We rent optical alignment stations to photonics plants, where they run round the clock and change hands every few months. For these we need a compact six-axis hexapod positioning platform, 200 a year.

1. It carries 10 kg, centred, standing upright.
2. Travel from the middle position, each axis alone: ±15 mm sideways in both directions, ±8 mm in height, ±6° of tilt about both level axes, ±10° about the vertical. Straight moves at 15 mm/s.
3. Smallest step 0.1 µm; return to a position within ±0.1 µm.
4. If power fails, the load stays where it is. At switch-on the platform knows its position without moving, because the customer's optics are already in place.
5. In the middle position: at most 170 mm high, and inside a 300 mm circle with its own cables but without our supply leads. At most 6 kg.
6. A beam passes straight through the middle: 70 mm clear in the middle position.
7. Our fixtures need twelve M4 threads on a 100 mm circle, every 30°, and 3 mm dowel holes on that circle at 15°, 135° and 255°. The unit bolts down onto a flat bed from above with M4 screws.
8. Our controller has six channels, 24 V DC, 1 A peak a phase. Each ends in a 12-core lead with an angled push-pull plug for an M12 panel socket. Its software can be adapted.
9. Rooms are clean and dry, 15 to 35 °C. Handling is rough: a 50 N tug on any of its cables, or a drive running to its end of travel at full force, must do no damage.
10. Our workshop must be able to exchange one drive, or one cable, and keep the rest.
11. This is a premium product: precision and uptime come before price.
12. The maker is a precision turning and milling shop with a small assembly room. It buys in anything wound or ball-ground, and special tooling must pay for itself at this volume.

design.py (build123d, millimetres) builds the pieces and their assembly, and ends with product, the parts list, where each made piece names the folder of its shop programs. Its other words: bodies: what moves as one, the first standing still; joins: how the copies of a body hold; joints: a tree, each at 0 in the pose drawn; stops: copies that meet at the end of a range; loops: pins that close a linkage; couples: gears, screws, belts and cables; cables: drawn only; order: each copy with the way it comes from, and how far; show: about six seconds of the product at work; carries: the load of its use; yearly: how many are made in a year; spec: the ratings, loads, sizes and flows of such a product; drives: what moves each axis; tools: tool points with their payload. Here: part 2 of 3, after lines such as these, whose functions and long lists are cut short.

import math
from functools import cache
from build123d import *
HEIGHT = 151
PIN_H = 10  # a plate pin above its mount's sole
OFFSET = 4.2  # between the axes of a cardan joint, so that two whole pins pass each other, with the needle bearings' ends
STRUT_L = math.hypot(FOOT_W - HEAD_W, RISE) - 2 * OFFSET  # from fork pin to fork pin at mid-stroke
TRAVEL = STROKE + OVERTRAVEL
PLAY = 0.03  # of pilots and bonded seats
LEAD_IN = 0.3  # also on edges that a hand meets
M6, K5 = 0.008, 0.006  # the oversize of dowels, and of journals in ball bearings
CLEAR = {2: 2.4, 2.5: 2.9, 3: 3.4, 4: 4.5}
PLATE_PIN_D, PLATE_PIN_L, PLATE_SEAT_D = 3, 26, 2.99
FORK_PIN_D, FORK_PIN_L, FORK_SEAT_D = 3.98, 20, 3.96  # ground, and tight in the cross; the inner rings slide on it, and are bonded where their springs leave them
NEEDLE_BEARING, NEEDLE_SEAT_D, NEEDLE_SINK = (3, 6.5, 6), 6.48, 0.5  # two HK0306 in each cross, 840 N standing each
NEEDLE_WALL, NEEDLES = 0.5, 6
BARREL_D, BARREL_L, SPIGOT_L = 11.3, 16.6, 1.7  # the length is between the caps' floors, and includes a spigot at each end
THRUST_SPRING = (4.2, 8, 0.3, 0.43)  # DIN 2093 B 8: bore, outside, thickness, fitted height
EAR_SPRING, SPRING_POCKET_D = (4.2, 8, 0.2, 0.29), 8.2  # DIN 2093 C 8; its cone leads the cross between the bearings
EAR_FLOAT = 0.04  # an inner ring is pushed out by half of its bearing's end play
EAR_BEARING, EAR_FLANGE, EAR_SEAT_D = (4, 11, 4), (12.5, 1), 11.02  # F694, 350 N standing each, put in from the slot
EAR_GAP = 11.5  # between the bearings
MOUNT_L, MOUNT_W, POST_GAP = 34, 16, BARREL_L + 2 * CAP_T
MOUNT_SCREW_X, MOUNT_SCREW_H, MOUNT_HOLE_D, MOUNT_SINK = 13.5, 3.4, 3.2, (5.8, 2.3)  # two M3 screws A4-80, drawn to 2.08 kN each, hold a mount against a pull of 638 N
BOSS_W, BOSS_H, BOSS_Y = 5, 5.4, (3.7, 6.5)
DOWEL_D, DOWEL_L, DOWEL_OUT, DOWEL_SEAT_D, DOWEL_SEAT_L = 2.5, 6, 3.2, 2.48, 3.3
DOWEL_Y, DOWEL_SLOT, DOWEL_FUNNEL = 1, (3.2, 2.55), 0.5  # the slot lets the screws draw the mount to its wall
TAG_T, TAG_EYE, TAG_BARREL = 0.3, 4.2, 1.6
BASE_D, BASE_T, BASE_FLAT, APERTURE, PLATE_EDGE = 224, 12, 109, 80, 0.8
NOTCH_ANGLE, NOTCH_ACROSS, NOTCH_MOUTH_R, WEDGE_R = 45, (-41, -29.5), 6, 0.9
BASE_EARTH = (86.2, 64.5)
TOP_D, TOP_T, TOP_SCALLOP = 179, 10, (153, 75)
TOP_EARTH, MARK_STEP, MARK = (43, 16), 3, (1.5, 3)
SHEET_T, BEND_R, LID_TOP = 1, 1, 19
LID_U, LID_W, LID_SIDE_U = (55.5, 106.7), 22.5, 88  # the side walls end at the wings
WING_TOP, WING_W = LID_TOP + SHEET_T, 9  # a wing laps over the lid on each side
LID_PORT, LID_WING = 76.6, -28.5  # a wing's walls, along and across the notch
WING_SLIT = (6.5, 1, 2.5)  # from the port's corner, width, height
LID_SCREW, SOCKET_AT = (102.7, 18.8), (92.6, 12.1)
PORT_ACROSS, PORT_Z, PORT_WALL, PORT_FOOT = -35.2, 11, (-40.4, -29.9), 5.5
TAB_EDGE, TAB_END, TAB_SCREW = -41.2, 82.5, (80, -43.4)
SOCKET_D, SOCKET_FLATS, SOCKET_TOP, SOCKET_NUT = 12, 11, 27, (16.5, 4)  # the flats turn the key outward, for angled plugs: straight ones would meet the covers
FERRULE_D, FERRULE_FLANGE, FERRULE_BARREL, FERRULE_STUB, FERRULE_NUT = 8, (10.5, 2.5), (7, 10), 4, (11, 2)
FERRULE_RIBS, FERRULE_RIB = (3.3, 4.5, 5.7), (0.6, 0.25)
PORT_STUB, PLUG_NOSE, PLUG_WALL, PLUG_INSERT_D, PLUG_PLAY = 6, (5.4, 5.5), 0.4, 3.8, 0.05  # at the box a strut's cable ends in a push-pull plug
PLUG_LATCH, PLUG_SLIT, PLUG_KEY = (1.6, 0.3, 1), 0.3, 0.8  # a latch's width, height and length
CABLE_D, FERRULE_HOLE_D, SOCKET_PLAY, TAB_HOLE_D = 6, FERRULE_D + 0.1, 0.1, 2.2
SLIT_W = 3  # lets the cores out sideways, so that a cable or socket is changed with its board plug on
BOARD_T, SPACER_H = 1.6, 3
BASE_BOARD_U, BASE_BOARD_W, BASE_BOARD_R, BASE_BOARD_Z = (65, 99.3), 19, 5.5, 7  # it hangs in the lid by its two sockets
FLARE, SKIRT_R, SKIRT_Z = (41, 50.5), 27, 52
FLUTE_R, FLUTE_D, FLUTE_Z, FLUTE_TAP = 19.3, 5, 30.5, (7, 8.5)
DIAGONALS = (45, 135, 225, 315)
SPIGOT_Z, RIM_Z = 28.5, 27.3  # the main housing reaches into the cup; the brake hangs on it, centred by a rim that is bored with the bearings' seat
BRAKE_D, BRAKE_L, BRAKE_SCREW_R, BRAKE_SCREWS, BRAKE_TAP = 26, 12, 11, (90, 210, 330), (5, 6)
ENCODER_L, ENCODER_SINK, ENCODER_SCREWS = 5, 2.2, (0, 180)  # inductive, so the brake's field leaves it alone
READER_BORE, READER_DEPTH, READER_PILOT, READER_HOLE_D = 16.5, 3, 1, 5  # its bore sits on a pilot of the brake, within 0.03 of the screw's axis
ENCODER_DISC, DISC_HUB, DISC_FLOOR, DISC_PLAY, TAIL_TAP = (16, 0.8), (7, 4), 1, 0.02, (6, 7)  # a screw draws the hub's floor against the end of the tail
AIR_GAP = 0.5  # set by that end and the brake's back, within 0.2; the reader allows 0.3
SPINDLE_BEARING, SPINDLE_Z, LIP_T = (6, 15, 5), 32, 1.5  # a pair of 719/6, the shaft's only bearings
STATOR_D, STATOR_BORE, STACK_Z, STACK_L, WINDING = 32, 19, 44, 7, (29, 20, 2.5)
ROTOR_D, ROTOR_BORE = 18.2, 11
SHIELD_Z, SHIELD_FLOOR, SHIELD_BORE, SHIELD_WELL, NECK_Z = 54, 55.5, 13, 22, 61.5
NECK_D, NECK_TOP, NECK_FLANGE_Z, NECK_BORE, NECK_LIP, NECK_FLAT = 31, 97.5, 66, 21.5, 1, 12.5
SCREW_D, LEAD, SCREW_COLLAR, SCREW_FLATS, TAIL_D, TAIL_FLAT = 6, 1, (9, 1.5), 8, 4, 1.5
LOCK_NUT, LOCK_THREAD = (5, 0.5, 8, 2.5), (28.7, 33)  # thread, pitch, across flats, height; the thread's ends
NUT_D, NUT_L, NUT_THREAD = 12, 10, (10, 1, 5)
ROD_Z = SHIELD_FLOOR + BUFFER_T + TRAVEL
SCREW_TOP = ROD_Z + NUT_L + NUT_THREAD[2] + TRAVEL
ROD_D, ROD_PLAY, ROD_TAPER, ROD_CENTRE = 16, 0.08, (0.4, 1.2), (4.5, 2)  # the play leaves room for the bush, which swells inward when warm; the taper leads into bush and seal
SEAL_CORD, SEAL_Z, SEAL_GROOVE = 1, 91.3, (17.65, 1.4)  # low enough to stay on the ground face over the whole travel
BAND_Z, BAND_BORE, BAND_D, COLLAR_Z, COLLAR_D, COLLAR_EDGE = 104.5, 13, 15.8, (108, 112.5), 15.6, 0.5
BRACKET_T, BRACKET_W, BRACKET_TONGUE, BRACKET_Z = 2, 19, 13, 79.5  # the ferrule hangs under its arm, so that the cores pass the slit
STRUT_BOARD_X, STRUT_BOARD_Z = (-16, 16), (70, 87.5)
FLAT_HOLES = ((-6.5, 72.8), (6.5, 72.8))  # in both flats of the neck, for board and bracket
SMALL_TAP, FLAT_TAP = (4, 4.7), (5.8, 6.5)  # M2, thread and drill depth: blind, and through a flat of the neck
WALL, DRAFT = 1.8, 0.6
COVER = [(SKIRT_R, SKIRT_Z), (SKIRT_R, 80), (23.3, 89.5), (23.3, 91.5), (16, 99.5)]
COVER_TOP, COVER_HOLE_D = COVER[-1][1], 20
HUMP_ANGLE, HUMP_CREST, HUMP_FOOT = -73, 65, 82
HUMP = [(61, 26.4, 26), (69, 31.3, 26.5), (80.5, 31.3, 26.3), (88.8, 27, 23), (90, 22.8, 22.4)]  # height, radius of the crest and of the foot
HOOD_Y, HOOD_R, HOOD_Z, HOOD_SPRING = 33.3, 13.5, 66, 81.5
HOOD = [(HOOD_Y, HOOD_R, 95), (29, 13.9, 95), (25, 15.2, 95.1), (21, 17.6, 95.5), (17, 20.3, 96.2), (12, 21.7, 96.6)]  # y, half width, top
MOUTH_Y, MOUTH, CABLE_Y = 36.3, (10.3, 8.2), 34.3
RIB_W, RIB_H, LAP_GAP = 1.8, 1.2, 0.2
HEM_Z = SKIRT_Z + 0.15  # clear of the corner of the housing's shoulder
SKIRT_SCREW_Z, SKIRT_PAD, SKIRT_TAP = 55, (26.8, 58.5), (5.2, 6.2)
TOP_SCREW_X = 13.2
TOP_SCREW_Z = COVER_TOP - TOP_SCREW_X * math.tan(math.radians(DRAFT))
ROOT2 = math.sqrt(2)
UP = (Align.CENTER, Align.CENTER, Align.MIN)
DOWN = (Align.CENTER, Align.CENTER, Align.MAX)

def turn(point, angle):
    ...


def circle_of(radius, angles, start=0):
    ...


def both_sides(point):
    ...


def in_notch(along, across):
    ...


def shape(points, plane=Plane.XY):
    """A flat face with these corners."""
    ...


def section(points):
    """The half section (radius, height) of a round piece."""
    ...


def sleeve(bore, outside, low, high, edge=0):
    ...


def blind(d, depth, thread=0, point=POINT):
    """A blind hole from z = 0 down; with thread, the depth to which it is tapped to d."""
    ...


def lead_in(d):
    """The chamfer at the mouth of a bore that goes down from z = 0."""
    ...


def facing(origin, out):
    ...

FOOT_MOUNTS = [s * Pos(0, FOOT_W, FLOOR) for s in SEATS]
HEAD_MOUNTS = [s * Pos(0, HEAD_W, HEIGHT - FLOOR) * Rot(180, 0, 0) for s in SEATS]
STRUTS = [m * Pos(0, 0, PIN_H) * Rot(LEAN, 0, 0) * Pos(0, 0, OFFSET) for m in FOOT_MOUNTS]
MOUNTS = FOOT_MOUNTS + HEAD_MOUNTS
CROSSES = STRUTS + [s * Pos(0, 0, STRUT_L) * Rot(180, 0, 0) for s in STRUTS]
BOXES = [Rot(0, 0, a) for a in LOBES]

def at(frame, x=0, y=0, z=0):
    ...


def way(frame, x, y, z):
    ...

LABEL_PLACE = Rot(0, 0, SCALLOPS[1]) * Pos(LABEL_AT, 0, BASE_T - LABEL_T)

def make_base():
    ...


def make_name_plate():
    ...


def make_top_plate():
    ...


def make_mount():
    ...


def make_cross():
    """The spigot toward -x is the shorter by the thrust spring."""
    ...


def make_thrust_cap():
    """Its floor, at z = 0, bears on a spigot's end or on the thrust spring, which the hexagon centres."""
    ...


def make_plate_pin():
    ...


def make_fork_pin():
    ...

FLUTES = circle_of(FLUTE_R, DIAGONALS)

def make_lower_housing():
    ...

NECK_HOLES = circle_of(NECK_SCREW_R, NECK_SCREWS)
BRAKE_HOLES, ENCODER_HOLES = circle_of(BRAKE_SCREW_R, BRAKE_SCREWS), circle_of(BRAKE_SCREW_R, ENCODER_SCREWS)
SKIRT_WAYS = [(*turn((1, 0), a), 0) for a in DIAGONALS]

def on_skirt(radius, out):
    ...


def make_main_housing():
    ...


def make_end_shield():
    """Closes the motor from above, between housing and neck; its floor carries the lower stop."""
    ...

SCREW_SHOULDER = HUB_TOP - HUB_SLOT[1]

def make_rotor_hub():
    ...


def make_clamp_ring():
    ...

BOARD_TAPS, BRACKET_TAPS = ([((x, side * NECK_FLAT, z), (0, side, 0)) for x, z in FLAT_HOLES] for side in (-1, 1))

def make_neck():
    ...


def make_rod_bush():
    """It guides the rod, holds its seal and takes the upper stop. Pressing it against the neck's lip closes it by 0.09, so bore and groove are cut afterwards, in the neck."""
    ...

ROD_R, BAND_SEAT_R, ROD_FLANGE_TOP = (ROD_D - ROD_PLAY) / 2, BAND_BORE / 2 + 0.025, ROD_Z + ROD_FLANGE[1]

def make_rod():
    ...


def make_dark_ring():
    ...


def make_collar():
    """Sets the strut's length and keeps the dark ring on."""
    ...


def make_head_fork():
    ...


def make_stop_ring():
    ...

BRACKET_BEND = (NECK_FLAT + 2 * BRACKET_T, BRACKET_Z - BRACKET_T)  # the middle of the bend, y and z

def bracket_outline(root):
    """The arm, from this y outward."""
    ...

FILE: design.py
def make_cable_bracket():
    with BuildPart() as bracket:
        extrude(bracket_outline(BRACKET_BEND[0]).moved(Pos(0, 0, BRACKET_Z)), BRACKET_T)
        extrude(quarter(Plane.YZ, BRACKET_BEND, 90, BRACKET_T, BRACKET_T), BRACKET_W / 2, both=True)
        with Locations((0, NECK_FLAT + BRACKET_T / 2, NECK_FLANGE_Z)):
            Box(BRACKET_W, BRACKET_T, BRACKET_BEND[1] - NECK_FLANGE_Z, align=UP)
        with Locations(*[facing(*hole) for hole in BRACKET_TAPS]):
            Hole(CLEAR[2] / 2, BRACKET_T)
    return bracket.part


def make_strut_board():
    with BuildPart() as board:
        with BuildSketch():
            with Locations((sum(STRUT_BOARD_X) / 2, (STRUT_BOARD_Z[1] - STRUT_BOARD_Z[0]) / 2)):
                RectangleRounded(STRUT_BOARD_X[1] - STRUT_BOARD_X[0], STRUT_BOARD_Z[1] - STRUT_BOARD_Z[0], 1)
        extrude(amount=BOARD_T)
        with Locations(*[(x, z - STRUT_BOARD_Z[0]) for x, z in FLAT_HOLES]):
            Hole(2.2 / 2)
    return board.part


# ---------------------------------------------------------------- cover
def arch(y, half, top, wall):
    """A section of the hood: upright sides under half an ellipse."""
    half, low = half - wall, HOOD_Z - 1
    with BuildSketch(Plane.XZ.offset(-y)) as sketch:
        with BuildLine():
            Polyline((-half, HOOD_SPRING), (-half, low), (half, low), (half, HOOD_SPRING))
            EllipticalCenterArc((0, HOOD_SPRING), half, top - wall - HOOD_SPRING, start_angle=0, arc_size=180)
        make_face()
    return sketch.sketch


def hump_plan(z, crest, foot, wall):
    crest, foot = crest - wall, foot - wall
    ramp = math.degrees(wall / crest) / 2
    a, b = (circle_of(r, (angle, -angle), HUMP_ANGLE) for r, angle in ((crest, HUMP_CREST - ramp), (foot, HUMP_FOOT - ramp)))
    with BuildSketch(Plane.XY.offset(z)) as sketch:
        with BuildLine():
            ThreePointArc(a[1], turn((crest, 0), HUMP_ANGLE), a[0])
            Polyline(a[0], b[0], b[1], a[1])
        make_face()
    return sketch.sketch


def drafted(z, above):
    """All that lies above or below a level that tilts by the draft toward the side from which a half is pulled."""
    far, rise = 3 * SKIRT_R, 3 * SKIRT_R * math.tan(math.radians(DRAFT)) * (-1 if above else 1)
    back = z + (far if above else -far)
    with BuildPart() as wedge:
        extrude(shape([(0, z), (far, z + rise), (far, back), (-far, back), (-far, z + rise)], Plane.XZ), far, both=True)
    return wedge.part


@cache
def cover_body(wall=0):
    """The cover's outside or, with a wall, the room in it."""
    cone = (COVER[-1][0] - COVER[-2][0]) / (COVER[-1][1] - COVER[-2][1])
    rows = [(r - wall, z - wall * k) for (r, z), k in zip(COVER[1:-1], (0.2, 0.2, 0.4))]
    crown = (rows[-1][0] + cone * (COVER_TOP + 1 - rows[-1][1]), COVER_TOP + 1)
    low = SKIRT_Z - 1 - wall
    with BuildPart() as hood:
        loft([arch(*row, wall * math.hypot(1, (row[1] - HOOD_R) / 10)) for row in HOOD])
        with BuildSketch(Plane.XZ.offset(-HOOD_Y)):
            with BuildLine():
                Polyline((0, HOOD[0][2] - wall), (0, HOOD_Z - 1), (HOOD_R - wall, HOOD_Z - 1), (HOOD_R - wall, HOOD_SPRING))
                CenterArc((0, HOOD_SPRING), HOOD_R - wall, 0, 90)
            make_face()
        revolve(axis=Axis((0, HOOD_Y, 0), (0, 0, 1)), revolution_arc=180)
        add(drafted(HOOD_Z + wall, False), mode=Mode.SUBTRACT)
    with BuildPart() as body:
        revolve(section([(0, low), (SKIRT_R - wall, low), *rows, crown, (0, crown[1])]), Axis.Z)
        loft([hump_plan(z + wall * k, crest, foot, wall) for (z, crest, foot), k in zip(HUMP, (0.3, 0.3, -0.2, -0.7, -0.9))], ruled=True)
        add(hood.part)
        add(drafted(COVER_TOP - wall, True), mode=Mode.SUBTRACT)
    return body.part


@cache
def seam_outline(grow):
    """The cover's outline where the halves meet."""
    back = [(-SKIRT_R, SKIRT_Z - 3), (-SKIRT_R, 62), *[(-crest, z) for z, crest, _ in HUMP[1:4]], (-COVER[3][0], 89.9), (-COVER[3][0], COVER[3][1]), (-COVER[4][0], COVER_TOP)]
    with BuildSketch(Plane.YZ) as outline:
        with BuildLine():
            Polyline((HOOD_Y + HOOD_R, HOOD_SPRING), (HOOD_Y + HOOD_R, HOOD_Z - 3), (SKIRT_R, HOOD_Z - 3), (SKIRT_R, SKIRT_Z - 3), *back, COVER[4], (19.3, 95.9), (25, 95.15), (HOOD_Y, HOOD[0][2]))
            RadiusArc((HOOD_Y, HOOD[0][2]), (HOOD_Y + HOOD_R, HOOD_SPRING), HOOD_R)
        make_face()
        offset(amount=grow, kind=Kind.INTERSECTION)
    return outline.sketch


def rib(thickness, hollow):
    """The rib along the seam: solid on its own half, and a lip where it laps over the other."""
    with BuildPart() as strip:
        extrude(seam_outline(RIB_H), thickness, dir=(1, 0, 0))
        if hollow:
            extrude(seam_outline(LAP_GAP), thickness, dir=(1, 0, 0), mode=Mode.SUBTRACT)
        with Locations((0, SKIRT_R + RIB_H + HOOD_Y, HOOD_Z + 0.2)):
            Box(10, 2 * HOOD_Y, HOOD_Z, align=DOWN, mode=Mode.SUBTRACT)
        with Locations((0, 0, HEM_Z + 0.2)):
            Box(10, 4 * SKIRT_R, 10, align=DOWN, mode=Mode.SUBTRACT)
        if hollow:
            with Locations((0, SKIRT_R, HOOD_Z - 0.2)):
                Box(10, 4, 2, align=UP, mode=Mode.SUBTRACT)
        with Locations((0, 0, COVER_TOP)):
            Box(10, COVER_HOLE_D + 0.4, 10, mode=Mode.SUBTRACT)
    return strip.part


@cache
def cover_outside(side):
    """One half, still solid; side is 1 or -1 along x."""
    with BuildPart() as half:
        add(cover_body())
        split(bisect_by=Plane.YZ, keep=Keep.TOP if side > 0 else Keep.BOTTOM)
        if side > 0:
            add(rib(RIB_W, False))
        add(drafted(HEM_Z, False), mode=Mode.SUBTRACT)
        with Locations(*[Rot(0, 0, a) * Pos(SKIRT_PAD[0] + 1, 0, SKIRT_PAD[1]) for a in DIAGONALS]):
            Box(2, 10, 10, align=DOWN, mode=Mode.SUBTRACT)  # flat seats for the screws
    return half.part


@cache
def cover_room():
    """The room with its openings for the rod and the cable."""
    with BuildPart() as room:
        add(cover_body(WALL))
        with Locations((0, 0, COVER_TOP)):
            Cylinder(COVER_HOLE_D / 2, 10)
        with BuildSketch(Plane.XY.offset(HOOD_Z - 1)):
            with Locations((0, MOUTH_Y)):
                Ellipse(*MOUTH)
        extrude(amount=WALL + 2)
    return room.part


def cover_half(side):
    with BuildPart() as half:
        add(cover_outside(side))
        add(cover_room(), mode=Mode.SUBTRACT)
        if side > 0:
            add(rib(-RIB_W, True))
    return half.part


def make_cover_right():
    with BuildPart() as cover:
        add(cover_half(1))
        with Locations(*[facing(on_skirt(SKIRT_R, out), out) for out in SKIRT_WAYS if out[0] > 0]):
            Hole(CLEAR[2.5] / 2, 2 * WALL)
        with Locations((TOP_SCREW_X, 0, COVER_TOP)):
            Hole(CLEAR[2] / 2, 2 * WALL)
    return cover.part


def make_cover_left():
    with BuildPart() as cover:
        add(cover_half(-1))
        with Locations(*[facing(on_skirt(SKIRT_R, out), out) for out in SKIRT_WAYS if out[0] < 0]):
            Hole(CLEAR[2.5] / 2, 2 * WALL)
    return cover.part


# ---------------------------------------------------------------- connector box
SETBACK = BEND_R + SHEET_T
EDGE_W = LID_W - SETBACK
WING_INNER, WING_OUTER = ((LID_PORT - SETBACK) * ROOT2 - EDGE_W, EDGE_W), in_notch(LID_PORT - SETBACK, LID_WING - SETBACK)
WING_BACK = [(u, u + (LID_WING - SETBACK) * ROOT2) for u in (LID_U[0] + SETBACK, LID_U[0])]
PORT_START = turn(WING_INNER, -NOTCH_ANGLE)[1]
LID_HALF = [(LID_U[1] - SETBACK, EDGE_W), (LID_SIDE_U, EDGE_W), (EDGE_W - (LID_WING - SETBACK) * ROOT2, EDGE_W), WING_BACK[0]]
LID_FLAT = LID_HALF + [(u, -w) for u, w in LID_HALF[::-1]]  # to where the bends begin
WING_FLAT = [WING_INNER, WING_OUTER, *WING_BACK, (LID_U[0], WING_W), (WING_W - PORT_START * ROOT2, WING_W)]
LID_WALL_H, WING_WALL_H = (top - SETBACK - BASE_T for top in (LID_TOP, WING_TOP))
SLIT_TOP = WING_TOP - SETBACK - PORT_Z + SLIT_W  # within the socket's hole


def lid_walls():
    """For each wall: the ends of its bend, and its outline below the bend as (along, down)."""
    bends = [(LID_FLAT[k - 1], LID_FLAT[k]) for k in (1, 7, 4, 0)]
    return [(p, q, [(0, 0), (math.dist(p, q), 0), (math.dist(p, q), LID_WALL_H), (0, LID_WALL_H)]) for p, q in bends]


def wing_walls():
    """As for the lid: the wall that carries the cable's socket and the foot, and the one along the notch."""
    b, c, d = WING_FLAT[:3]
    deep, tab = WING_TOP - SETBACK - PORT_FOOT, WING_WALL_H - SETBACK
    slit, low, high = (t - PORT_START for t in (TAB_EDGE, *PORT_WALL))
    gap = [(PORT_ACROSS - PORT_START + side * SLIT_W / 2, down) for side, down in ((1, deep), (1, SLIT_TOP), (-1, SLIT_TOP), (-1, deep))]
    port = [(0, 0), (math.dist(b, c), 0), (math.dist(b, c), 1), (high, 1), (high, deep), *gap, (low, deep), (low, tab - 1), (slit, tab - 1), (slit, tab), (0, tab)]
    (start, width, height), hem = WING_SLIT, WING_WALL_H
    side = [(0, 0), (math.dist(c, d), 0), (math.dist(c, d), hem), (start + width, hem), (start + width, hem - height), (start, hem - height), (start, hem), (0, hem)]
    return [(b, c, port), (c, d, side)]


def quarter(plane, centre, start, radius=BEND_R, thickness=SHEET_T):
    """The section of a bend."""
    outer = radius + thickness
    with BuildSketch(plane) as bend:
        with Locations(centre):
            Circle(outer)
            Circle(radius, mode=Mode.SUBTRACT)
            Rectangle(outer, outer, rotation=start, align=(Align.MIN, Align.MIN), mode=Mode.INTERSECT)
    return bend.sketch


PORT_AT = in_notch(LID_PORT, PORT_ACROSS)
PORTS = [facing((PORT_AT[0], side * PORT_AT[1], PORT_Z), (*turn((1, 0), side * NOTCH_ANGLE), 0)) for side in (-1, 1)]


def socket_section(play=0):
    """The socket's thread with its two flats."""
    with BuildSketch() as sketch:
        Circle((SOCKET_D + play) / 2)
        Rectangle(2 * SOCKET_D, SOCKET_FLATS + play, mode=Mode.INTERSECT)
    return sketch.sketch


def folded(flat, walls, top):
    """A sheet at this height, with its walls bent down."""
    with BuildPart() as sheet:
        extrude(shape(flat, Plane.XY.offset(top)), -SHEET_T)
        for p, q, outline in walls:
            along = (Vector(*q) - Vector(*p)).normalized()
            out, start = along.cross(Vector(0, 0, 1)), Vector(*p, top - SETBACK)
            extrude(quarter(Plane(start, x_dir=out, z_dir=-along), (0, 0), 0), math.dist(p, q), dir=along)
            extrude(shape([(s, -h) for s, h in outline], Plane(start + out * BEND_R, x_dir=along, z_dir=out)), SHEET_T, dir=out)
    return sheet.part


def make_box_lid():
    with BuildPart() as lid:
        add(folded(LID_FLAT, lid_walls(), LID_TOP))
        for place in both_sides(SOCKET_AT):
            extrude(socket_section(SOCKET_PLAY).moved(Pos(*place, LID_TOP)), -SHEET_T, mode=Mode.SUBTRACT)
        with Locations(*[(*p, LID_TOP) for p in both_sides(LID_SCREW)]):
            Hole(CLEAR[2.5] / 2, LID_TOP)
    return lid.part


def make_box_wing_right():
    out, across, toe = Vector(*in_notch(1, 0)), Vector(*in_notch(0, 1)), LID_PORT + BEND_R
    foot = Plane(across * PORT_START, x_dir=out, z_dir=out.cross(Vector(0, 0, 1)))
    with BuildPart() as wing:
        add(folded(WING_FLAT, wing_walls(), WING_TOP))
        for outline in (quarter(foot, (toe, BASE_T + SETBACK), 180), shape([(toe, BASE_T), (TAB_END, BASE_T), (TAB_END, BASE_T + SHEET_T), (toe, BASE_T + SHEET_T)], foot)):
            extrude(outline, TAB_EDGE - PORT_START, dir=across)
        with Locations((*in_notch(*TAB_SCREW), WING_TOP)):
            Hole(TAB_HOLE_D / 2, WING_TOP)
        with Locations(PORTS[1]):
            Hole(FERRULE_HOLE_D / 2, SHEET_T)
    return wing.part


def make_box_wing_left():
    with BuildPart() as wing:
        add(make_box_wing_right())
        mirror(about=Plane.XZ, mode=Mode.REPLACE)
    return wing.part


CONTACTS = circle_of(3.15, range(10, 370, 40)) + circle_of(1.2, (90, 210, 330))


def make_base_board():
    with BuildPart() as board:
        with BuildSketch():
            with Locations((sum(BASE_BOARD_U) / 2, 0)):
                RectangleRounded(BASE_BOARD_U[1] - BASE_BOARD_U[0], 2 * BASE_BOARD_W, BASE_BOARD_R)
        extrude(amount=BOARD_T)
    return board.part


# ---------------------------------------------------------------- bought parts
def make_pan_screw(d, length):
    """ISO 7045 head with a six-lobed recess."""
    r, k = {2: (2, 1.6), 2.5: (2.5, 2.1), 3: (2.8, 2.4)}[d]
    with BuildPart() as screw:
        with BuildSketch(Plane.XZ):
            with BuildLine():
                Polyline((0.58 * r, k), (0, k), (0, -length), (0.38 * d, -length), (d / 2, 0.12 * d - length), (d / 2, 0), (r, 0), (r, 0.45 * k))
                RadiusArc((r, 0.45 * k), (0.58 * r, k), -r)
            make_face()
        revolve(axis=Axis.Z)
        extrude(shape([turn(((0.46, 0.3)[i % 2] * d, 0), 30 * i) for i in range(12)], Plane.XY.offset(k)), -0.6 * k, mode=Mode.SUBTRACT)
    return screw.part


def make_cap_screw(d, length):
    """ISO 4762."""
    r, key = {2: (1.9, 1.5), 2.5: (2.25, 2)}[d]
    with BuildPart() as screw:
        revolve(section([(0, -length), (0.38 * d, -length), (d / 2, 0.12 * d - length), (d / 2, 0), (r, 0), (r, 0.9 * d), (r - 0.1 * d, d), (0, d)]), Axis.Z)
        with BuildSketch(Plane.XY.offset(d)):
            RegularPolygon(key / 2, 6, major_radius=False)
        extrude(amount=-d / 2, mode=Mode.SUBTRACT)
    return screw.part


def make_ring(bore, outside, length, edge=0):
    """Washers, spacers, pins and the like, standing on z = 0."""
    with BuildPart() as ring:
        revolve(sleeve(bore, outside, 0, length, edge), Axis.Z)
    return ring.part


def make_disc_spring(bore, outside, thickness, height):
    """As fitted: its outer edge stands on z = 0."""
    with BuildPart() as spring:
        revolve(section([(outside / 2, 0), (outside / 2, thickness), (bore / 2, height), (bore / 2, height - thickness)]), Axis.Z)
    return spring.part


def make_inner_ring(bore, outside, width):
    return make_ring(bore, bore + 0.32 * (outside - bore), width, 0.1)


def make_outer_ring(bore, outside, width, flange=None):
    """With its balls and shields; one with a flange has it at z = 0, and a flush shield at the other end."""
    r, lip, R = (bore + 0.32 * (outside - bore)) / 2 + 0.03, (outside - 0.22 * (outside - bore)) / 2, outside / 2
    end = [(r, 0.3), (lip, 0.3), (lip, 0), (R - 0.15, 0), (R, 0.15)]
    far = [(r, 0), *end[3:]] if flange else end
    with BuildPart() as ring:
        revolve(section(end + [(x, width - z) for x, z in far[::-1]]), Axis.Z)
        if flange:
            revolve(sleeve(2 * lip, flange[0], 0, flange[1]), Axis.Z)
    return ring.part


def make_needle_cup():
    bore, outside, width = NEEDLE_BEARING
    with BuildPart() as cup:
        Cylinder(outside / 2, width, align=UP)
        fillet(cup.edges().filter_by(GeomType.CIRCLE), 0.8 * NEEDLE_WALL)
        revolve(sleeve(0, outside - 2 * NEEDLE_WALL, NEEDLE_WALL, width - NEEDLE_WALL), Axis.Z, mode=Mode.SUBTRACT)
        Hole((bore + NEEDLE_WALL) / 2)
    return cup.part


def make_needles():
    """In their cage."""
    bore, outside, width = NEEDLE_BEARING
    needle, room = (outside - bore) / 2 - NEEDLE_WALL, width - 2 * NEEDLE_WALL
    with BuildPart() as needles:
        revolve(sleeve(bore + 0.6 * needle, bore + 1.5 * needle, NEEDLE_WALL + 0.1, width - NEEDLE_WALL - 0.1), Axis.Z)
        with Locations(*[(*p, width / 2) for p in circle_of((bore + needle) / 2, range(0, 360, 360 // NEEDLES))]):
            Cylinder(needle / 2 - 0.01, room - 1.1)
    return needles.part


def make_earth_tag():
    """An eye with a crimp barrel on each wing."""
    reach = TAG_EYE / 2 + TAG_BARREL
    with BuildPart() as tag:
        Cylinder(TAG_EYE / 2, TAG_T, align=UP)
        Box(2 * reach, TAG_BARREL, TAG_T, align=UP)
        with Locations(*[facing((side * reach, 0, TAG_BARREL / 2), (1, 0, 0)) for side in (-1, 1)]):
            Cylinder(TAG_BARREL / 2 - 0.05, TAG_BARREL)
            Cylinder(TAG_BARREL / 2 - TAG_T, TAG_BARREL, mode=Mode.SUBTRACT)
        Hole(2.2 / 2)
    return tag.part


def make_stator_stack():
    with BuildPart() as stack:
        revolve(sleeve(STATOR_BORE, STATOR_D - PLAY, 0, STACK_L), Axis.Z)
        with PolarLocations(STATOR_BORE / 2 + 2.75, 9):
            Box(4, 3, STACK_L, align=UP, mode=Mode.SUBTRACT)
    return stack.part


def make_stator_windings():
    outside, bore, head = WINDING
    with BuildPart() as windings:
        for low in (-head, STACK_L):
            revolve(sleeve(bore, outside, low, low + head, 0.7), Axis.Z)
        with PolarLocations(STATOR_BORE / 2 + 2.75, 9):
            with Locations((0, 0, STACK_L / 2)):
                Box(4, 3, STACK_L + head)
    return windings.part


def tail_section(d):
    """The shaft's tail with its flat, which drives brake and encoder."""
    with BuildSketch() as sketch:
        Circle(d / 2)
        with Locations((TAIL_FLAT + (d - TAIL_D) / 2 + 1, 0)):
            Rectangle(2, d, mode=Mode.SUBTRACT)
    return sketch.sketch


ENCODER_Z = SPIGOT_Z - BRAKE_L
DISC_Z = ENCODER_Z - READER_DEPTH + AIR_GAP
TAIL_Z = DISC_Z + DISC_FLOOR


def make_ball_screw():
    """With its machined ends, in the strut's heights."""
    tail, thread, journal, r, collar = TAIL_D / 2, LOCK_NUT[0] / 2, (SCREW_D + K5) / 2, SCREW_D / 2, SCREW_COLLAR[0] / 2
    end, (low, high), collar_top = TAIL_Z, LOCK_THREAD, SCREW_SHOULDER + SCREW_COLLAR[1]
    with BuildPart() as screw:
        revolve(section([(0, end), (tail - LEAD_IN, end), (tail, end + LEAD_IN), (tail, low), (thread, low), (thread, high), (journal - LEAD_IN, high), (journal, high + LEAD_IN), (journal, SCREW_SHOULDER),
                         (collar, SCREW_SHOULDER), (collar, collar_top), (r, collar_top), (r, SCREW_TOP - LEAD_IN), (r - LEAD_IN, SCREW_TOP), (0, SCREW_TOP)]), Axis.Z)
        with Locations((TAIL_FLAT + 1, 0, SPIGOT_Z)):
            Box(2, TAIL_D, SPIGOT_Z, align=DOWN, mode=Mode.SUBTRACT)
        with Locations(*[(0, side * (SCREW_FLATS / 2 + 1), SCREW_SHOULDER) for side in (-1, 1)]):
            Box(SCREW_COLLAR[0], 2, SCREW_COLLAR[1], align=UP, mode=Mode.SUBTRACT)
        with Locations(facing((0, 0, end), (0, 0, -1))):
            add(blind(2, TAIL_TAP[1], TAIL_TAP[0]), mode=Mode.SUBTRACT)
    return screw.part


def make_ball_nut():
    r, R, nose, top = SCREW_D / 2, (NUT_D - PLAY) / 2, NUT_THREAD[0] / 2, NUT_L + NUT_THREAD[2]
    with BuildPart() as nut:
        revolve(section([(r, 0), (R, 0), (R, NUT_L - 0.5), (R - 0.5, NUT_L), (nose, NUT_L), (nose, top - 0.6), (nose - 0.6, top), (r, top)]), Axis.Z)
        with Locations(*circle_of((r + R) / 2, (0, 180))):
            Cylinder(0.75, 2, align=UP, mode=Mode.SUBTRACT)  # for a face spanner
    return nut.part


def make_lock_nut():
    with BuildPart() as nut:
        with BuildSketch():
            RegularPolygon(LOCK_NUT[2] / 2, 6, major_radius=False)
            Circle(LOCK_NUT[0] / 2, mode=Mode.SUBTRACT)
        extrude(amount=LOCK_NUT[3])
    return nut.part


def make_brake_body():
    """Coil, armature and flange, hanging from z = 0, released; without current its springs close it on the disc. The flange is its pilot, and its back has one for the reader."""
    with BuildPart() as brake:
        revolve(sleeve(9, BRAKE_D - PLAY, -1.6, 0, LEAD_IN), Axis.Z)
        revolve(sleeve(9, READER_BORE - PLAY, -BRAKE_L - READER_PILOT, READER_PILOT - BRAKE_L, LEAD_IN), Axis.Z)
        revolve(sleeve(9, BRAKE_D - 1, -5, -3.6), Axis.Z)
        revolve(sleeve(9, BRAKE_D, -BRAKE_L, -5.1), Axis.Z)
        with Locations(*BRAKE_HOLES):
            Cylinder(1.8, BRAKE_L, align=DOWN)
            Hole(2.2 / 2)
        with Locations(*[facing((*p, -BRAKE_L), (0, 0, -1)) for p in ENCODER_HOLES]):
            add(blind(2, SMALL_TAP[1], SMALL_TAP[0]), mode=Mode.SUBTRACT)
    return brake.part


def make_brake_disc():
    with BuildPart() as disc:
        revolve(sleeve(0, 17.5, -3.45, -1.75), Axis.Z)
        revolve(sleeve(0, 7.5, -6, -0.5), Axis.Z)
        extrude(tail_section(TAIL_D + 0.02), -BRAKE_L, mode=Mode.SUBTRACT)
    return disc.part


def make_encoder_reader():
    with BuildPart() as reader:
        Cylinder(BRAKE_D / 2, ENCODER_L, align=DOWN)
        CounterBoreHole(READER_HOLE_D / 2, READER_BORE / 2, READER_DEPTH)  # through for the head of the disc's screw
        add(lead_in(READER_BORE), mode=Mode.SUBTRACT)
        with Locations(*BRAKE_HOLES):
            Cylinder(2.2, 2.3, align=DOWN, mode=Mode.SUBTRACT)  # over the heads of the brake's screws
        with Locations(*[facing((*p, -ENCODER_L), (0, 0, -1)) for p in ENCODER_HOLES]):
            CounterBoreHole(2.2 / 2, 2.2, ENCODER_SINK)
    return reader.part


def make_encoder_disc():
    """Its face lies on z = 0; the tail's flat drives its hub."""
    with BuildPart() as disc:
        for d, height in (ENCODER_DISC, DISC_HUB):
            Cylinder(d / 2, height, align=UP)
        extrude(tail_section(TAIL_D + DISC_PLAY).moved(Pos(0, 0, DISC_FLOOR)), DISC_HUB[1], mode=Mode.SUBTRACT)
        with Locations((0, 0, DISC_HUB[1])):
            Hole(2.2 / 2)
            add(lead_in(TAIL_D + DISC_PLAY), mode=Mode.SUBTRACT)
    return disc.part


def make_rod_seal():
    """An O-ring, drawn free."""
    with BuildPart() as seal:
        Torus((ROD_D + SEAL_CORD) / 2, SEAL_CORD / 2)
    return seal.part


def threaded_flange(stub):
    """The outline of a flange that lies on z = 0, with its thread pointing to -z."""
    flange, t = FERRULE_FLANGE
    return [(FERRULE_D / 2, -stub), (FERRULE_D / 2, 0), (flange / 2, 0), (flange / 2, t - 0.5), (flange / 2 - 0.5, t)]


def crimp_barrel():
    """It grips the cable's shield and jacket, in front of the flange."""
    t, (barrel, length), r = FERRULE_FLANGE[1], FERRULE_BARREL, CABLE_D / 2 + 0.05
    with BuildPart() as crimp:
        revolve(section([(r, t), (barrel / 2 + 0.6, t), (barrel / 2 + 0.6, t + 2), (barrel / 2, t + 2.5), (barrel / 2, t + length), (r, t + length)]), Axis.Z)
        for z in FERRULE_RIBS:
            revolve(sleeve(2 * r, barrel + 2 * FERRULE_RIB[1], t + z, t + z + FERRULE_RIB[0]), Axis.Z)
    return crimp.part


def make_ferrule():
    r = CABLE_D / 2 + 0.05
    with BuildPart() as ferrule:
        revolve(section([(r, -FERRULE_STUB), *threaded_flange(FERRULE_STUB), (r, FERRULE_FLANGE[1])]), Axis.Z)
        add(crimp_barrel())
    return ferrule.part


PLUG_TIP = FERRULE_FLANGE[1] - PLUG_NOSE[1]


def make_cable_socket():
    """With a keyway, and a groove for the plug's latches; its leads leave at the back."""
    # the contacts of socket and plug are left out
    face, r = FERRULE_FLANGE[1], (PLUG_NOSE[0] + PLUG_PLAY) / 2
    with BuildPart() as socket:
        revolve(section([(0, -PORT_STUB), *threaded_flange(PORT_STUB), (r + LEAD_IN, face), (r, face - LEAD_IN), (r, PLUG_TIP), (0, PLUG_TIP)]), Axis.Z)
        revolve(sleeve(0, 2 * (r + PLUG_LATCH[1]), PLUG_TIP, PLUG_TIP + PLUG_LATCH[2] + PLUG_PLAY), Axis.Z, mode=Mode.SUBTRACT)
        with Locations((0, r, 0)):
            Box(PLUG_KEY + PLUG_PLAY, PLUG_KEY, face, align=UP, mode=Mode.SUBTRACT)
    return socket.part

def make_cable_plug():
    """As it sits in its socket: a keyed nose round the insert, with two latches on tongues."""
    # the sliding sleeve, which draws the latches in when it is pulled, is drawn as one with the body
    face, r, (width, height, length) = FERRULE_FLANGE[1], PLUG_NOSE[0] / 2, PLUG_LATCH
    with BuildPart() as latches:
        revolve(section([(r - PLUG_WALL, PLUG_TIP), (r, PLUG_TIP), (r + height, PLUG_TIP + length), (r - PLUG_WALL, PLUG_TIP + length)]), Axis.Z)
        Box(FERRULE_D, width, FERRULE_D, mode=Mode.INTERSECT)
    with BuildPart() as plug:
        revolve(sleeve(2 * (r - PLUG_WALL), 2 * r, PLUG_TIP, face), Axis.Z)
        add(latches.part)
        with Locations(*[(0, side * (width + PLUG_SLIT) / 2, face) for side in (-1, 1)]):
            Box(FERRULE_D, PLUG_SLIT, PLUG_NOSE[1], align=DOWN, mode=Mode.SUBTRACT)
        with Locations((0, r, face)):
            Box(PLUG_KEY, PLUG_KEY - PLUG_PLAY, face - LEAD_IN, align=DOWN)
        revolve(sleeve(0, PLUG_INSERT_D, PLUG_TIP, face), Axis.Z)
        revolve(sleeve(0, FERRULE_BARREL[0], face, face + PLUG_WALL), Axis.Z)
        add(crimp_barrel())
    return plug.part


def make_round_nut(d, outside, height, slots):
    with BuildPart() as nut:
        revolve(section([(d / 2, 0), (outside / 2 - 0.2, 0), (outside / 2, 0.2), (outside / 2, 0.7 * height), (outside / 2 - 0.25 * height, height), (d / 2, height)]), Axis.Z)
        with PolarLocations(outside / 2, slots, start_angle=20):
            Box(0.1 * outside, 0.14 * outside, 3 * height, mode=Mode.SUBTRACT)
    return nut.part


SOCKET_SEAT = LID_TOP - SHEET_T


def make_socket():
    """Its flange bears on the lid from below at z = 0; its foot stands on the board."""
    # the cavity for the plug is drawn closed
    r, top, foot = SOCKET_D / 2, SOCKET_TOP - SOCKET_SEAT, BASE_BOARD_Z + BOARD_T - SOCKET_SEAT
    with BuildPart() as socket:
        revolve(section([(0, foot), (5.5, foot), (5.5, -2.5), (7.5, -2.5), (7.5, 0), (r, 0), (r, top - 0.6), (r - 0.6, top), (4.9, top), (4.7, top - 0.5), (0, top - 0.5)]), Axis.Z)
        with Locations(*[(0, side * (SOCKET_FLATS / 2 + 1)) for side in (-1, 1)]):
            Box(SOCKET_D, 2, top, align=UP, mode=Mode.SUBTRACT)
        with Locations(*[(*p, top) for p in CONTACTS]):
            Cylinder(0.3, 4, align=DOWN, mode=Mode.SUBTRACT)
    return socket.part


# ---------------------------------------------------------------- places
def each(frames, *places):
    return [frame * place for frame in frames for place in places]


def high(z):
    return Pos(0, 0, z)


def along_x(x, z):
    return Pos(x, 0, z) * Rot(0, 90, 0)


def along_y(y):
    return Pos(0, y, 0) * Rot(-90, 0, 0)


def flipped(x, y, z):
    return Pos(x, y, z) * Rot(180, 0, 0)


MOUNT_SCREW_Y = MOUNT_W / 2 - MOUNT_SINK[1]
MOUNT_SCREWS = [m * facing((x, side * MOUNT_SCREW_Y, MOUNT_SCREW_H), (0, side, 0)) for frames, side in ((FOOT_MOUNTS, 1), (HEAD_MOUNTS, -1)) for m in frames for x in (-MOUNT_SCREW_X, MOUNT_SCREW_X)]
MOUNT_TAGS = each(MOUNTS, Pos(0, BOSS_Y[1], MOUNT_SCREW_H) * Rot(-90, 0, 0))
PLATE_TAGS = [b * Pos(*p, BASE_T) * Rot(0, 0, 90) for b in BOXES for p in both_sides(BASE_EARTH)] + [b * flipped(*p, HEIGHT - TOP_T) * Rot(0, 0, 90) for b in BOXES for p in both_sides(TOP_EARTH)]
EAR_SEATS = each(CROSSES, *[facing((0, side * EAR_GAP / 2, 0), (0, side, 0)) for side in (-1, 1)])
BARREL_ENDS = each(CROSSES, *[facing((side * BARREL_L / 2, 0, -OFFSET), (side, 0, 0)) for side in (-1, 1)])
CROSS_SEATS = each(BARREL_ENDS, high(-NEEDLE_SINK - NEEDLE_BEARING[2]))
SPINDLE_SEATS = each(STRUTS, high(SPINDLE_Z), high(SPINDLE_Z + SPINDLE_BEARING[2]))
BOARD_POSTS, BRACKET_POSTS = (each(STRUTS, *[facing(*hole) for hole in holes]) for holes in (BOARD_TAPS, BRACKET_TAPS))
SOCKETS = each(BOXES, *[Pos(*p, SOCKET_SEAT) for p in both_sides(SOCKET_AT)])
LID_POSTS = each(BOXES, *[Pos(*p, BASE_T) for p in both_sides(LID_SCREW)])
HOOD_FERRULES, BOX_PORTS = each(STRUTS, flipped(0, CABLE_Y, BRACKET_Z)), each(BOXES, *PORTS)

if __name__ == "__main__":
    mount, cross, thrust_cap, earth_tag = make_mount(), make_cross(), make_thrust_cap(), make_earth_tag()
    plate_pin, fork_pin, dowel = make_plate_pin(), make_fork_pin(), make_ring(0, DOWEL_D + M6, DOWEL_L, LEAD_IN)
    ear_inner, ear_outer, needle_cup, needles = make_inner_ring(*EAR_BEARING), make_outer_ring(*EAR_BEARING, EAR_FLANGE), make_needle_cup(), make_needles()
    ear_spring, thrust_spring = make_disc_spring(*EAR_SPRING), make_disc_spring(*THRUST_SPRING)
    spindle_inner, spindle_outer = make_inner_ring(*SPINDLE_BEARING), make_outer_ring(*SPINDLE_BEARING)
    lower_housing, main_housing, end_shield, neck, bush = make_lower_housing(), make_main_housing(), make_end_shield(), make_neck(), make_rod_bush()
    rotor_hub, clamp_ring, rod, dark_ring, collar, head_fork = make_rotor_hub(), make_clamp_ring(), make_rod(), make_dark_ring(), make_collar(), make_head_fork()
    stop_ring, bracket, strut_board = make_stop_ring(), make_cable_bracket(), make_strut_board()
    cover_right, cover_left, lid, base_board = make_cover_right(), make_cover_left(), make_box_lid(), make_base_board()
    wing_left, wing_right, cable_socket, cable_plug = make_box_wing_left(), make_box_wing_right(), make_cable_socket(), make_cable_plug()
    stack, windings, rotor = make_stator_stack(), make_stator_windings(), make_ring(ROTOR_BORE, ROTOR_D, STACK_L, LEAD_IN)
    ball_screw, ball_nut, lock_nut, rod_seal = make_ball_screw(), make_ball_nut(), make_lock_nut(), make_rod_seal()
    brake_body, brake_disc, reader, encoder_disc = make_brake_body(), make_brake_disc(), make_encoder_reader(), make_encoder_disc()
    ferrule, ferrule_nut, socket, socket_nut = make_ferrule(), make_round_nut(FERRULE_D, *FERRULE_NUT, 2), make_socket(), make_round_nut(SOCKET_D, *SOCKET_NUT, 4)
    spacer, lid_spacer = make_ring(2.2, 4, SPACER_H), make_ring(2.7, 4, SOCKET_SEAT - BASE_T)
    mount_screw = make_pan_screw(3, 20)
    skirt_screw, lid_screw = (make_pan_screw(2.5, length) for length in (6, 12))
    earth_screw, short_screw, board_screw = (make_pan_screw(2, length) for length in (3, 5, 8))
    housing_screw, neck_screw, brake_screw, encoder_screw = make_cap_screw(2.5, 10), make_cap_screw(2.5, 12), make_cap_screw(2, 16), make_cap_screw(2, 6)
    assembly = Compound(children=[
        Location() * make_base(),  # Base-1
        high(HEIGHT) * make_top_plate(),  # Top plate-1
        LABEL_PLACE * make_name_plate(),  # Name plate-1
        *[p * mount for p in MOUNTS],  # Mount
        *[p * dowel for p in each(MOUNTS, Pos(0, DOWEL_Y, DOWEL_OUT - DOWEL_L))],  # Dowel
        *[p * mount_screw for p in MOUNT_SCREWS],  # Mount screw
        *[p * earth_tag for p in MOUNT_TAGS + PLATE_TAGS],  # Earth tag
        *[p * earth_screw for p in each(MOUNT_TAGS, high(TAG_T))],  # Earth screw
        *[p * short_screw for p in each(PLATE_TAGS, high(TAG_T))],  # Short screw
        *[p * plate_pin for p in each(MOUNTS, along_x(-PLATE_PIN_L / 2, PIN_H))],  # Plate pin
        *[p * cross for p in CROSSES],  # Cross
        *[p * needle_cup for p in CROSS_SEATS],  # Cross bearing cup
        *[p * needles for p in CROSS_SEATS],  # Cross bearing needles
        *[p * thrust_cap for p in BARREL_ENDS],  # Thrust cap
        *[p * thrust_spring for p in each(BARREL_ENDS[::2], high(-THRUST_SPRING[3]))],  # Thrust spring
        *[p * ear_spring for p in each(EAR_SEATS, high(EAR_FLOAT - EAR_SPRING[3]))],  # Ear spring
        *[p * fork_pin for p in each(CROSSES, along_y(-FORK_PIN_L / 2))],  # Fork pin
        *[p * ear_inner for p in each(EAR_SEATS, high(EAR_FLOAT))],  # Ear bearing inner ring
        *[p * ear_outer for p in EAR_SEATS],  # Ear bearing outer ring
        *[p * lower_housing for p in STRUTS],  # Lower housing
        *[p * housing_screw for p in each(STRUTS, *[flipped(*f, FLUTE_Z) for f in FLUTES])],  # Housing screw
        *[p * main_housing for p in STRUTS],  # Main housing
        *[p * end_shield for p in STRUTS],  # End shield
        *[p * brake_body for p in each(STRUTS, high(SPIGOT_Z))],  # Brake body
        *[p * brake_disc for p in each(STRUTS, high(SPIGOT_Z))],  # Brake disc
        *[p * reader for p in each(STRUTS, high(ENCODER_Z))],  # Encoder reader
        *[p * encoder_disc for p in each(STRUTS, high(DISC_Z))],  # Encoder disc
        *[p * brake_screw for p in each(STRUTS, *[flipped(*h, ENCODER_Z) for h in BRAKE_HOLES])],  # Brake screw
        *[p * encoder_screw for p in each(STRUTS, *[flipped(*h, ENCODER_Z - ENCODER_L + ENCODER_SINK) for h in ENCODER_HOLES])],  # Encoder screw
        *[p * encoder_screw for p in each(STRUTS, flipped(0, 0, DISC_Z))],  # Encoder screw
        *[p * stack for p in each(STRUTS, high(STACK_Z))],  # Motor stator
        *[p * windings for p in each(STRUTS, high(STACK_Z))],  # Motor windings
        *[p * rotor for p in each(STRUTS, high(STACK_Z))],  # Motor rotor
        *[p * rotor_hub for p in STRUTS],  # Rotor hub
        *[p * lock_nut for p in each(STRUTS, high(SPINDLE_Z - LOCK_NUT[3]))],  # Lock nut
        *[p * clamp_ring for p in STRUTS],  # Clamp ring
        *[p * spindle_inner for p in SPINDLE_SEATS],  # Spindle bearing inner ring
        *[p * spindle_outer for p in SPINDLE_SEATS],  # Spindle bearing outer ring
        *[p * ball_screw for p in STRUTS],  # Ball screw
        *[p * ball_nut for p in each(STRUTS, high(ROD_Z))],  # Ball nut
        *[p * stop_ring for p in each(STRUTS, high(SHIELD_FLOOR), high(ROD_FLANGE_TOP))],  # Stop ring
        *[p * rod for p in STRUTS],  # Rod
        *[p * dark_ring for p in each(STRUTS, high(BAND_Z))],  # Dark ring
        *[p * collar for p in each(STRUTS, high(COLLAR_Z[0]))],  # Collar
        *[p * head_fork for p in STRUTS],  # Head fork
        *[p * neck for p in STRUTS],  # Neck
        *[p * bush for p in STRUTS],  # Rod bush
        *[p * rod_seal for p in each(STRUTS, high(SEAL_Z))],  # Rod seal
        *[p * neck_screw for p in each(STRUTS, *[Pos(*hole, NECK_FLANGE_Z) for hole in NECK_HOLES])],  # Neck screw
        *[p * bracket for p in STRUTS],  # Cable bracket
        *[p * ferrule for p in HOOD_FERRULES],  # Ferrule
        *[p * cable_socket for p in BOX_PORTS],  # Cable socket
        *[p * cable_plug for p in BOX_PORTS],  # Cable plug
        *[p * ferrule_nut for p in each(HOOD_FERRULES, flipped(0, 0, -BRACKET_T)) + each(BOX_PORTS, flipped(0, 0, -SHEET_T))],  # Ferrule nut
        *[p * spacer for p in BOARD_POSTS],  # Board spacer
        *[p * board_screw for p in each(BOARD_POSTS, high(SPACER_H + BOARD_T))],  # Board screw
        *[p * strut_board for p in each(STRUTS, Pos(0, -NECK_FLAT - SPACER_H, STRUT_BOARD_Z[0]) * Rot(90, 0, 0))],  # Strut board
        *[p * cover_right for p in STRUTS],  # Cover right
        *[p * cover_left for p in STRUTS],  # Cover left
        *[p * skirt_screw for p in each(STRUTS, *[facing(on_skirt(SKIRT_PAD[0], out), out) for out in SKIRT_WAYS])],  # Skirt screw
        *[p * short_screw for p in each(STRUTS, Pos(TOP_SCREW_X, 0, TOP_SCREW_Z))],  # Short screw
        *[p * base_board for p in each(BOXES, high(BASE_BOARD_Z))],  # Base board
        *[p * socket for p in SOCKETS],  # Socket
        *[p * lid for p in BOXES],  # Box lid
        *[p * wing_left for p in BOXES],  # Box wing left
        *[p * wing_right for p in BOXES],  # Box wing right
        *[p * socket_nut for p in each(SOCKETS, high(SHEET_T))],  # Socket nut
        *[p * lid_spacer for p in LID_POSTS],  # Lid spacer
        *[p * lid_screw for p in each(LID_POSTS, high(LID_TOP - BASE_T))],  # Lid screw
        *[p * short_screw for p in each(BOXES, *[Pos(*t, BASE_T + SHEET_T) for t in both_sides(in_notch(*TAB_SCREW))])],  # Short screw
        *[p * short_screw for p in each(BRACKET_POSTS, high(BRACKET_T))],  # Short screw
    ])


# ---------------------------------------------------------------- product
SIX, TWELVE, THREE = range(1, 7), range(1, 13), range(1, 4)


def of(name, n, count=1, skip=0):
    """The copies of a piece that belong to the n-th strut, joint or box, where each has so many."""
    return [f"{name}-{skip + (n - 1) * count + k + 1}" for k in range(count)]


def parts(n, *names):
    return [copy for name in names for copy in (of(name, n) if isinstance(name, str) else of(name[0], n, *name[1:]))]


def mount_parts(m):
    return parts(m, "Mount", "Dowel", ("Mount screw", 2), "Earth tag", "Earth screw", "Plate pin", ("Cross bearing needles", 2), ("Earth tag", 1, 12), "Short screw")


def cross_parts(m):
    return parts(m, "Cross", ("Cross bearing cup", 2), ("Thrust cap", 2), "Thrust spring", ("Ear spring", 2), "Fork pin", ("Ear bearing inner ring", 2))


def strut_parts(n):
    return parts(n, "Main housing", "Lower housing", ("Ear bearing outer ring", 2), ("Housing screw", 4), "End shield", "Brake body", "Encoder reader", ("Brake screw", 3), ("Encoder screw", 2),
                 "Motor stator", "Motor windings", "Clamp ring", ("Spindle bearing outer ring", 2), "Neck", "Rod bush", "Rod seal", ("Neck screw", 4), "Cable bracket", ("Short screw", 2, 24), "Ferrule", "Ferrule nut",
                 ("Board spacer", 2), ("Board screw", 2), "Strut board", "Cover right", "Cover left", ("Skirt screw", 4), ("Short screw", 1, 12)) + of("Stop ring", n, 2)[:1]


def rotor_parts(n):
    return parts(n, "Ball screw", "Rotor hub", "Motor rotor", "Lock nut", ("Spindle bearing inner ring", 2), "Brake disc", "Encoder disc", ("Encoder screw", 1, 12))


def rod_parts(n):
    return parts(n, "Rod", "Ball nut", "Dark ring", "Collar", "Head fork", ("Ear bearing outer ring", 2, 12)) + of("Stop ring", n, 2)[1:]


bodies = {"base": ["Base-1"], "platform": ["Top plate-1", *[copy for m in TWELVE[6:] for copy in mount_parts(m)]]}
joints, loops, couples, drives, stops = [], [], [], [], []
# The cardan hinges follow the strokes, and swing this far with the rods at any mix of their rubber stops; swung singly, they would meet mount or plate only at 23, 41, 51 and 39 degrees.
SWING = {"foot pin": [-16, 16], "foot fork": [-21, 21], "head fork": [-28, 28], "head pin": [-29, 29]}
NEEDLE_X = (BARREL_L - NEEDLE_BEARING[2]) / 2 - NEEDLE_SINK
joins = [["Name plate-1", "Base-1", "glue"]]
for m in TWELVE:
    joins += [[f"Dowel-{m}", "Base-1" if m in SIX else "Top plate-1", "press"], [f"Plate pin-{m}", f"Mount-{m}", "press"], [f"Fork pin-{m}", f"Cross-{m}", "press"]]
    joins += [[piece, f"Cross-{m}", "press"] for piece in of("Cross bearing cup", m, 2)]
    joins += [[ring, f"Fork pin-{m}", "glue"] for ring in of("Ear bearing inner ring", m, 2)]
    joins += [[ring, f"Lower housing-{m}" if m in SIX else f"Head fork-{m - 6}", "glue"] for ring in of("Ear bearing outer ring", m, 2)]
for b in THREE:
    joins += [[socket, f"Base board-{b}", "solder"] for socket in of("Socket", b, 2)]
    joins += [[wing, f"Box lid-{b}", "weld"] for wing in parts(b, "Box wing left", "Box wing right")]  # two spot welds in each lap
for n, s in zip(SIX, STRUTS):
    foot, strut, rotor, rod, head = (f"{body} {n}" for body in ("foot cross", "strut", "rotor", "rod", "head cross"))
    bodies |= {foot: cross_parts(n), strut: strut_parts(n), rotor: rotor_parts(n), rod: rod_parts(n), head: cross_parts(n + 6)}
    lower_stop, upper_stop = of("Stop ring", n, 2)
    joins += [[*parts(n, a, b), how] for a, b, how in (
        ("Motor stator", "Main housing", "glue"), ("Motor rotor", "Rotor hub", "glue"), ("Rod bush", "Neck", "press"), ("Dark ring", "Rod", "press"), ("Cable plug", "Cable socket", "snap"))]
    joins += [[lower_stop, f"End shield-{n}", "glue"], [upper_stop, f"Rod-{n}", "glue"]]
    # thread locker of medium strength, which a spanner undoes
    joins += [[*parts(n, a, b), "glue"] for a, b in (("Ball nut", "Rod"), ("Head fork", "Rod"), ("Lock nut", "Ball screw"), ("Clamp ring", "Main housing"))]
    joins += [[screw, into, "glue"] for screws, into in ((of("Brake screw", n, 3), f"Main housing-{n}"), (of("Encoder screw", n, 1, 12), f"Ball screw-{n}"),
                                                         (of("Mount screw", n, 2), "Base-1"), (of("Mount screw", n + 6, 2), "Top plate-1")) for screw in screws]
    joins += [[ring, f"Ball screw-{n}", "press"] for ring in of("Spindle bearing inner ring", n, 2)]
    across, outward, along = way(s, 1, 0, 0), way(s, 0, 1, 0), way(s, 0, 0, 1)
    joints += [{"name": f"foot pin {n}", "type": "hinge", "on": "base", "moves": foot, "at": at(s, z=-OFFSET), "axis": across, "range": SWING["foot pin"]},
               {"name": f"foot fork {n}", "type": "hinge", "on": foot, "moves": strut, "at": at(s), "axis": outward, "range": SWING["foot fork"]},
               {"name": f"stroke {n}", "type": "turn-slide", "on": strut, "moves": rod, "at": at(s, z=ROD_Z), "axis": along, "range": [-TRAVEL, TRAVEL]},
               {"name": f"spindle {n}", "type": "hinge", "on": strut, "moves": rotor, "at": at(s, z=SPINDLE_Z), "axis": along},
               {"name": f"head fork {n}", "type": "hinge", "on": rod, "moves": head, "at": at(s, z=STRUT_L), "axis": outward, "range": SWING["head fork"]}]
    if n == 1:
        joints += [{"name": "head pin 1", "type": "hinge", "on": head, "moves": "platform", "at": at(s, z=STRUT_L + OFFSET), "axis": across, "range": SWING["head pin"]}]
    else:
        loops += [{"between": [head, "platform"], "at": at(s, x, 0, STRUT_L + OFFSET), "axis": across} for x in (-NEEDLE_X, NEEDLE_X)]
    # The rod's twist also turns the nut, by up to 0.07 of stroke, which the controller allows for
    couples += [{"follows": f"spindle {n}", "drive": f"stroke {n}.slide", "ratio": -360 / LEAD, "between": parts(n, "Ball screw", "Ball nut"), "unit": True}]
    # 0.04 Nm rated and 0.09 Nm peak on a lead of 1 at 80 %; 1200 rpm
    drives += [{"joint": f"stroke {n}.slide", "by": parts(n, "Motor stator", "Motor rotor"), "rated": 200, "peak": 450, "speed": 20, "brake": True}]
    stops += [{"joint": f"stroke {n}.slide", "at": -TRAVEL, "between": [f"Rod-{n}", lower_stop]}, {"joint": f"stroke {n}.slide", "at": TRAVEL, "between": [upper_stop, f"Rod bush-{n}"]}]


def put(copies, frame, direction, travel):
    return {"put": copies, "from": way(frame, *direction), "travel": travel}


X, Y, Z, X_, Y_, Z_ = (1, 0, 0), (0, 1, 0), (0, 0, 1), (-1, 0, 0), (0, -1, 0), (0, 0, -1)


def joint_steps(m, fork):
    """A cardan joint, built on its fork. A sleeve backs the far inner ring while the fork pin is pressed in, so that no ball takes the force.
    The springs then centre the cross and preload the bearings, and retaining compound is wicked into the inner rings. Grease holds springs and caps until they are shut in.
    The needles are gauged for their plate pin's grade. The mount is clamped by both posts before the caps go between them and until that pin is home, as its web alone would give."""
    c, mount = CROSSES[m - 1], MOUNTS[m - 1]
    in_cross = [[*pair] for pair in zip(of("Cross bearing cup", m, 2), of("Cross bearing needles", m, 2))]
    in_ear = [[*pair] for pair in zip(of("Ear bearing inner ring", m, 2), of("Ear bearing outer ring", m, 2))]
    return [{"group": f"cross {m}", "steps": [{"put": of("Cross", m)}, *[put(bearing, c, side, 12) for bearing, side in zip(in_cross, (X_, X))],
                                              *[put([spring], c, side, 4) for spring, side in zip(of("Ear spring", m, 2), (Y_, Y))]]},
            {"put": [fork]}, *[{"put": bearing, "path": [way(c, 0, side * (EAR_BEARING[2] + EAR_FLANGE[1]), 0), way(c, 0, 0, -20)]} for bearing, side in zip(in_ear, (1, -1))],
            put([f"@cross {m}"], c, Z_, 20), put(of("Fork pin", m), c, Y, 25),
            put(of("Thrust spring", m), c, X_, 6), *[put([cap], c, side, 6) for cap, side in zip(of("Thrust cap", m, 2), (X_, X))],
            put(of("Mount", m), mount, Z_, 20), put(of("Plate pin", m), mount, X, 35), put(of("Earth tag", m), mount, Y, 10), put(of("Earth screw", m), mount, Y, 10)]


def strut_steps(n):
    """The screw is pressed down into the inner rings while a sleeve backs them through the clamp ring. The neck goes back on the lathe with its bush, which is bored to size before the seal goes in."""
    s = STRUTS[n - 1]
    down, up = (lambda *names, travel=60, direction=direction: put(parts(n, *names), s, direction, travel) for direction in (Z, Z_))
    inner, outer, (lower_stop, upper_stop) = (of(name, n, 2) for name in ("Spindle bearing inner ring", "Spindle bearing outer ring", "Stop ring"))
    return [{"group": f"foot {n}", "steps": joint_steps(n, f"Lower housing-{n}")},
            {"group": f"head {n}", "steps": joint_steps(n + 6, f"Head fork-{n}")},
            {"group": f"motor rotor {n}", "steps": [{"put": of("Rotor hub", n)}, up("Motor rotor", travel=15)]},
            {"group": f"spindle {n}", "steps": [{"put": parts(n, "Ball screw", "Ball nut")}, put([f"@motor rotor {n}"], s, Z_, 45)]},
            {"group": f"shield {n}", "steps": [{"put": of("End shield", n)}, put([lower_stop], s, Z, 12)]},
            {"group": f"rod {n}", "steps": [{"put": of("Rod", n)}, put([upper_stop], s, Z, 55)]},
            {"group": f"neck {n}", "steps": [{"put": of("Neck", n)}, up("Rod bush", travel=40), down("Rod seal", travel=10)]},
            {"put": of("Main housing", n)}, put([inner[1], outer[1]], s, Z_, 20), put([inner[0], outer[0]], s, Z_, 15), up("Clamp ring", travel=10), down("Motor stator", "Motor windings", travel=25),
            put([f"@spindle {n}"], s, Z, 50), up("Lock nut", travel=22),
            up("Brake body", "Brake disc", travel=20), up(("Brake screw", 3), travel=20),
            up("Encoder disc", travel=10), up(("Encoder screw", 1, 12), travel=10), up("Encoder reader", travel=10), up(("Encoder screw", 2), travel=10),
            put([f"@foot {n}"], s, Z_, 30), up(("Housing screw", 4), travel=35),
            put([f"@shield {n}"], s, Z, 45), put([f"@rod {n}"], s, Z, 30), put([f"@neck {n}"], s, Z, 60), down(("Neck screw", 4), travel=40),
            *[put(parts(n, name), s, Y_, 15) for name in (("Board spacer", 2), "Strut board", ("Board screw", 2))],
            *[put(parts(n, name), s, Y, 10) for name in ("Cable bracket", ("Short screw", 2, 24))], up("Ferrule", travel=8), down("Ferrule nut", travel=6),
            down("Dark ring", travel=15), down("Collar", travel=12), put([f"@head {n}"], s, Z, 10),
            put(of("Cover left", n), s, X_, 35), put(of("Cover right", n), s, X, 35),
            *[put([screw], s, out, 10) for screw, out in zip(of("Skirt screw", n, 4), SKIRT_WAYS)], down(("Short screw", 1, 12), travel=6)]


def into_box(b, *names):
    return put(parts(b, *names), BOXES[b - 1], Z, 25)


def box_steps(b):
    """A box is welded, painted and wired beside the base, open side up. It is screwed down while the base is still bare, as the struts will lean over its foot screws."""
    frame = BOXES[b - 1]
    ports = zip(BOX_PORTS[2 * b - 2:], of("Cable socket", b, 2), of("Ferrule nut", b, 2, 6))
    return [{"group": f"board {b}", "steps": [{"put": of("Base board", b)}, into_box(b, ("Socket", 2))]},
            {"group": f"box {b}", "steps": [{"put": of("Box lid", b)}, into_box(b, "Box wing left", "Box wing right"),
                                            *[step for port, socket, nut in ports for step in (put([socket], port, Z, 8), put([nut], port, Z_, 6))],
                                            put([f"@board {b}"], frame, Z_, 25), into_box(b, ("Socket nut", 2))]},
            into_box(b, ("Lid spacer", 2)), put([f"@box {b}"], frame, Z, 25), into_box(b, ("Lid screw", 2)), into_box(b, ("Short screw", 2, 18))]


def numbered(name, numbers):
    return [f"{name}-{k}" for k in numbers]
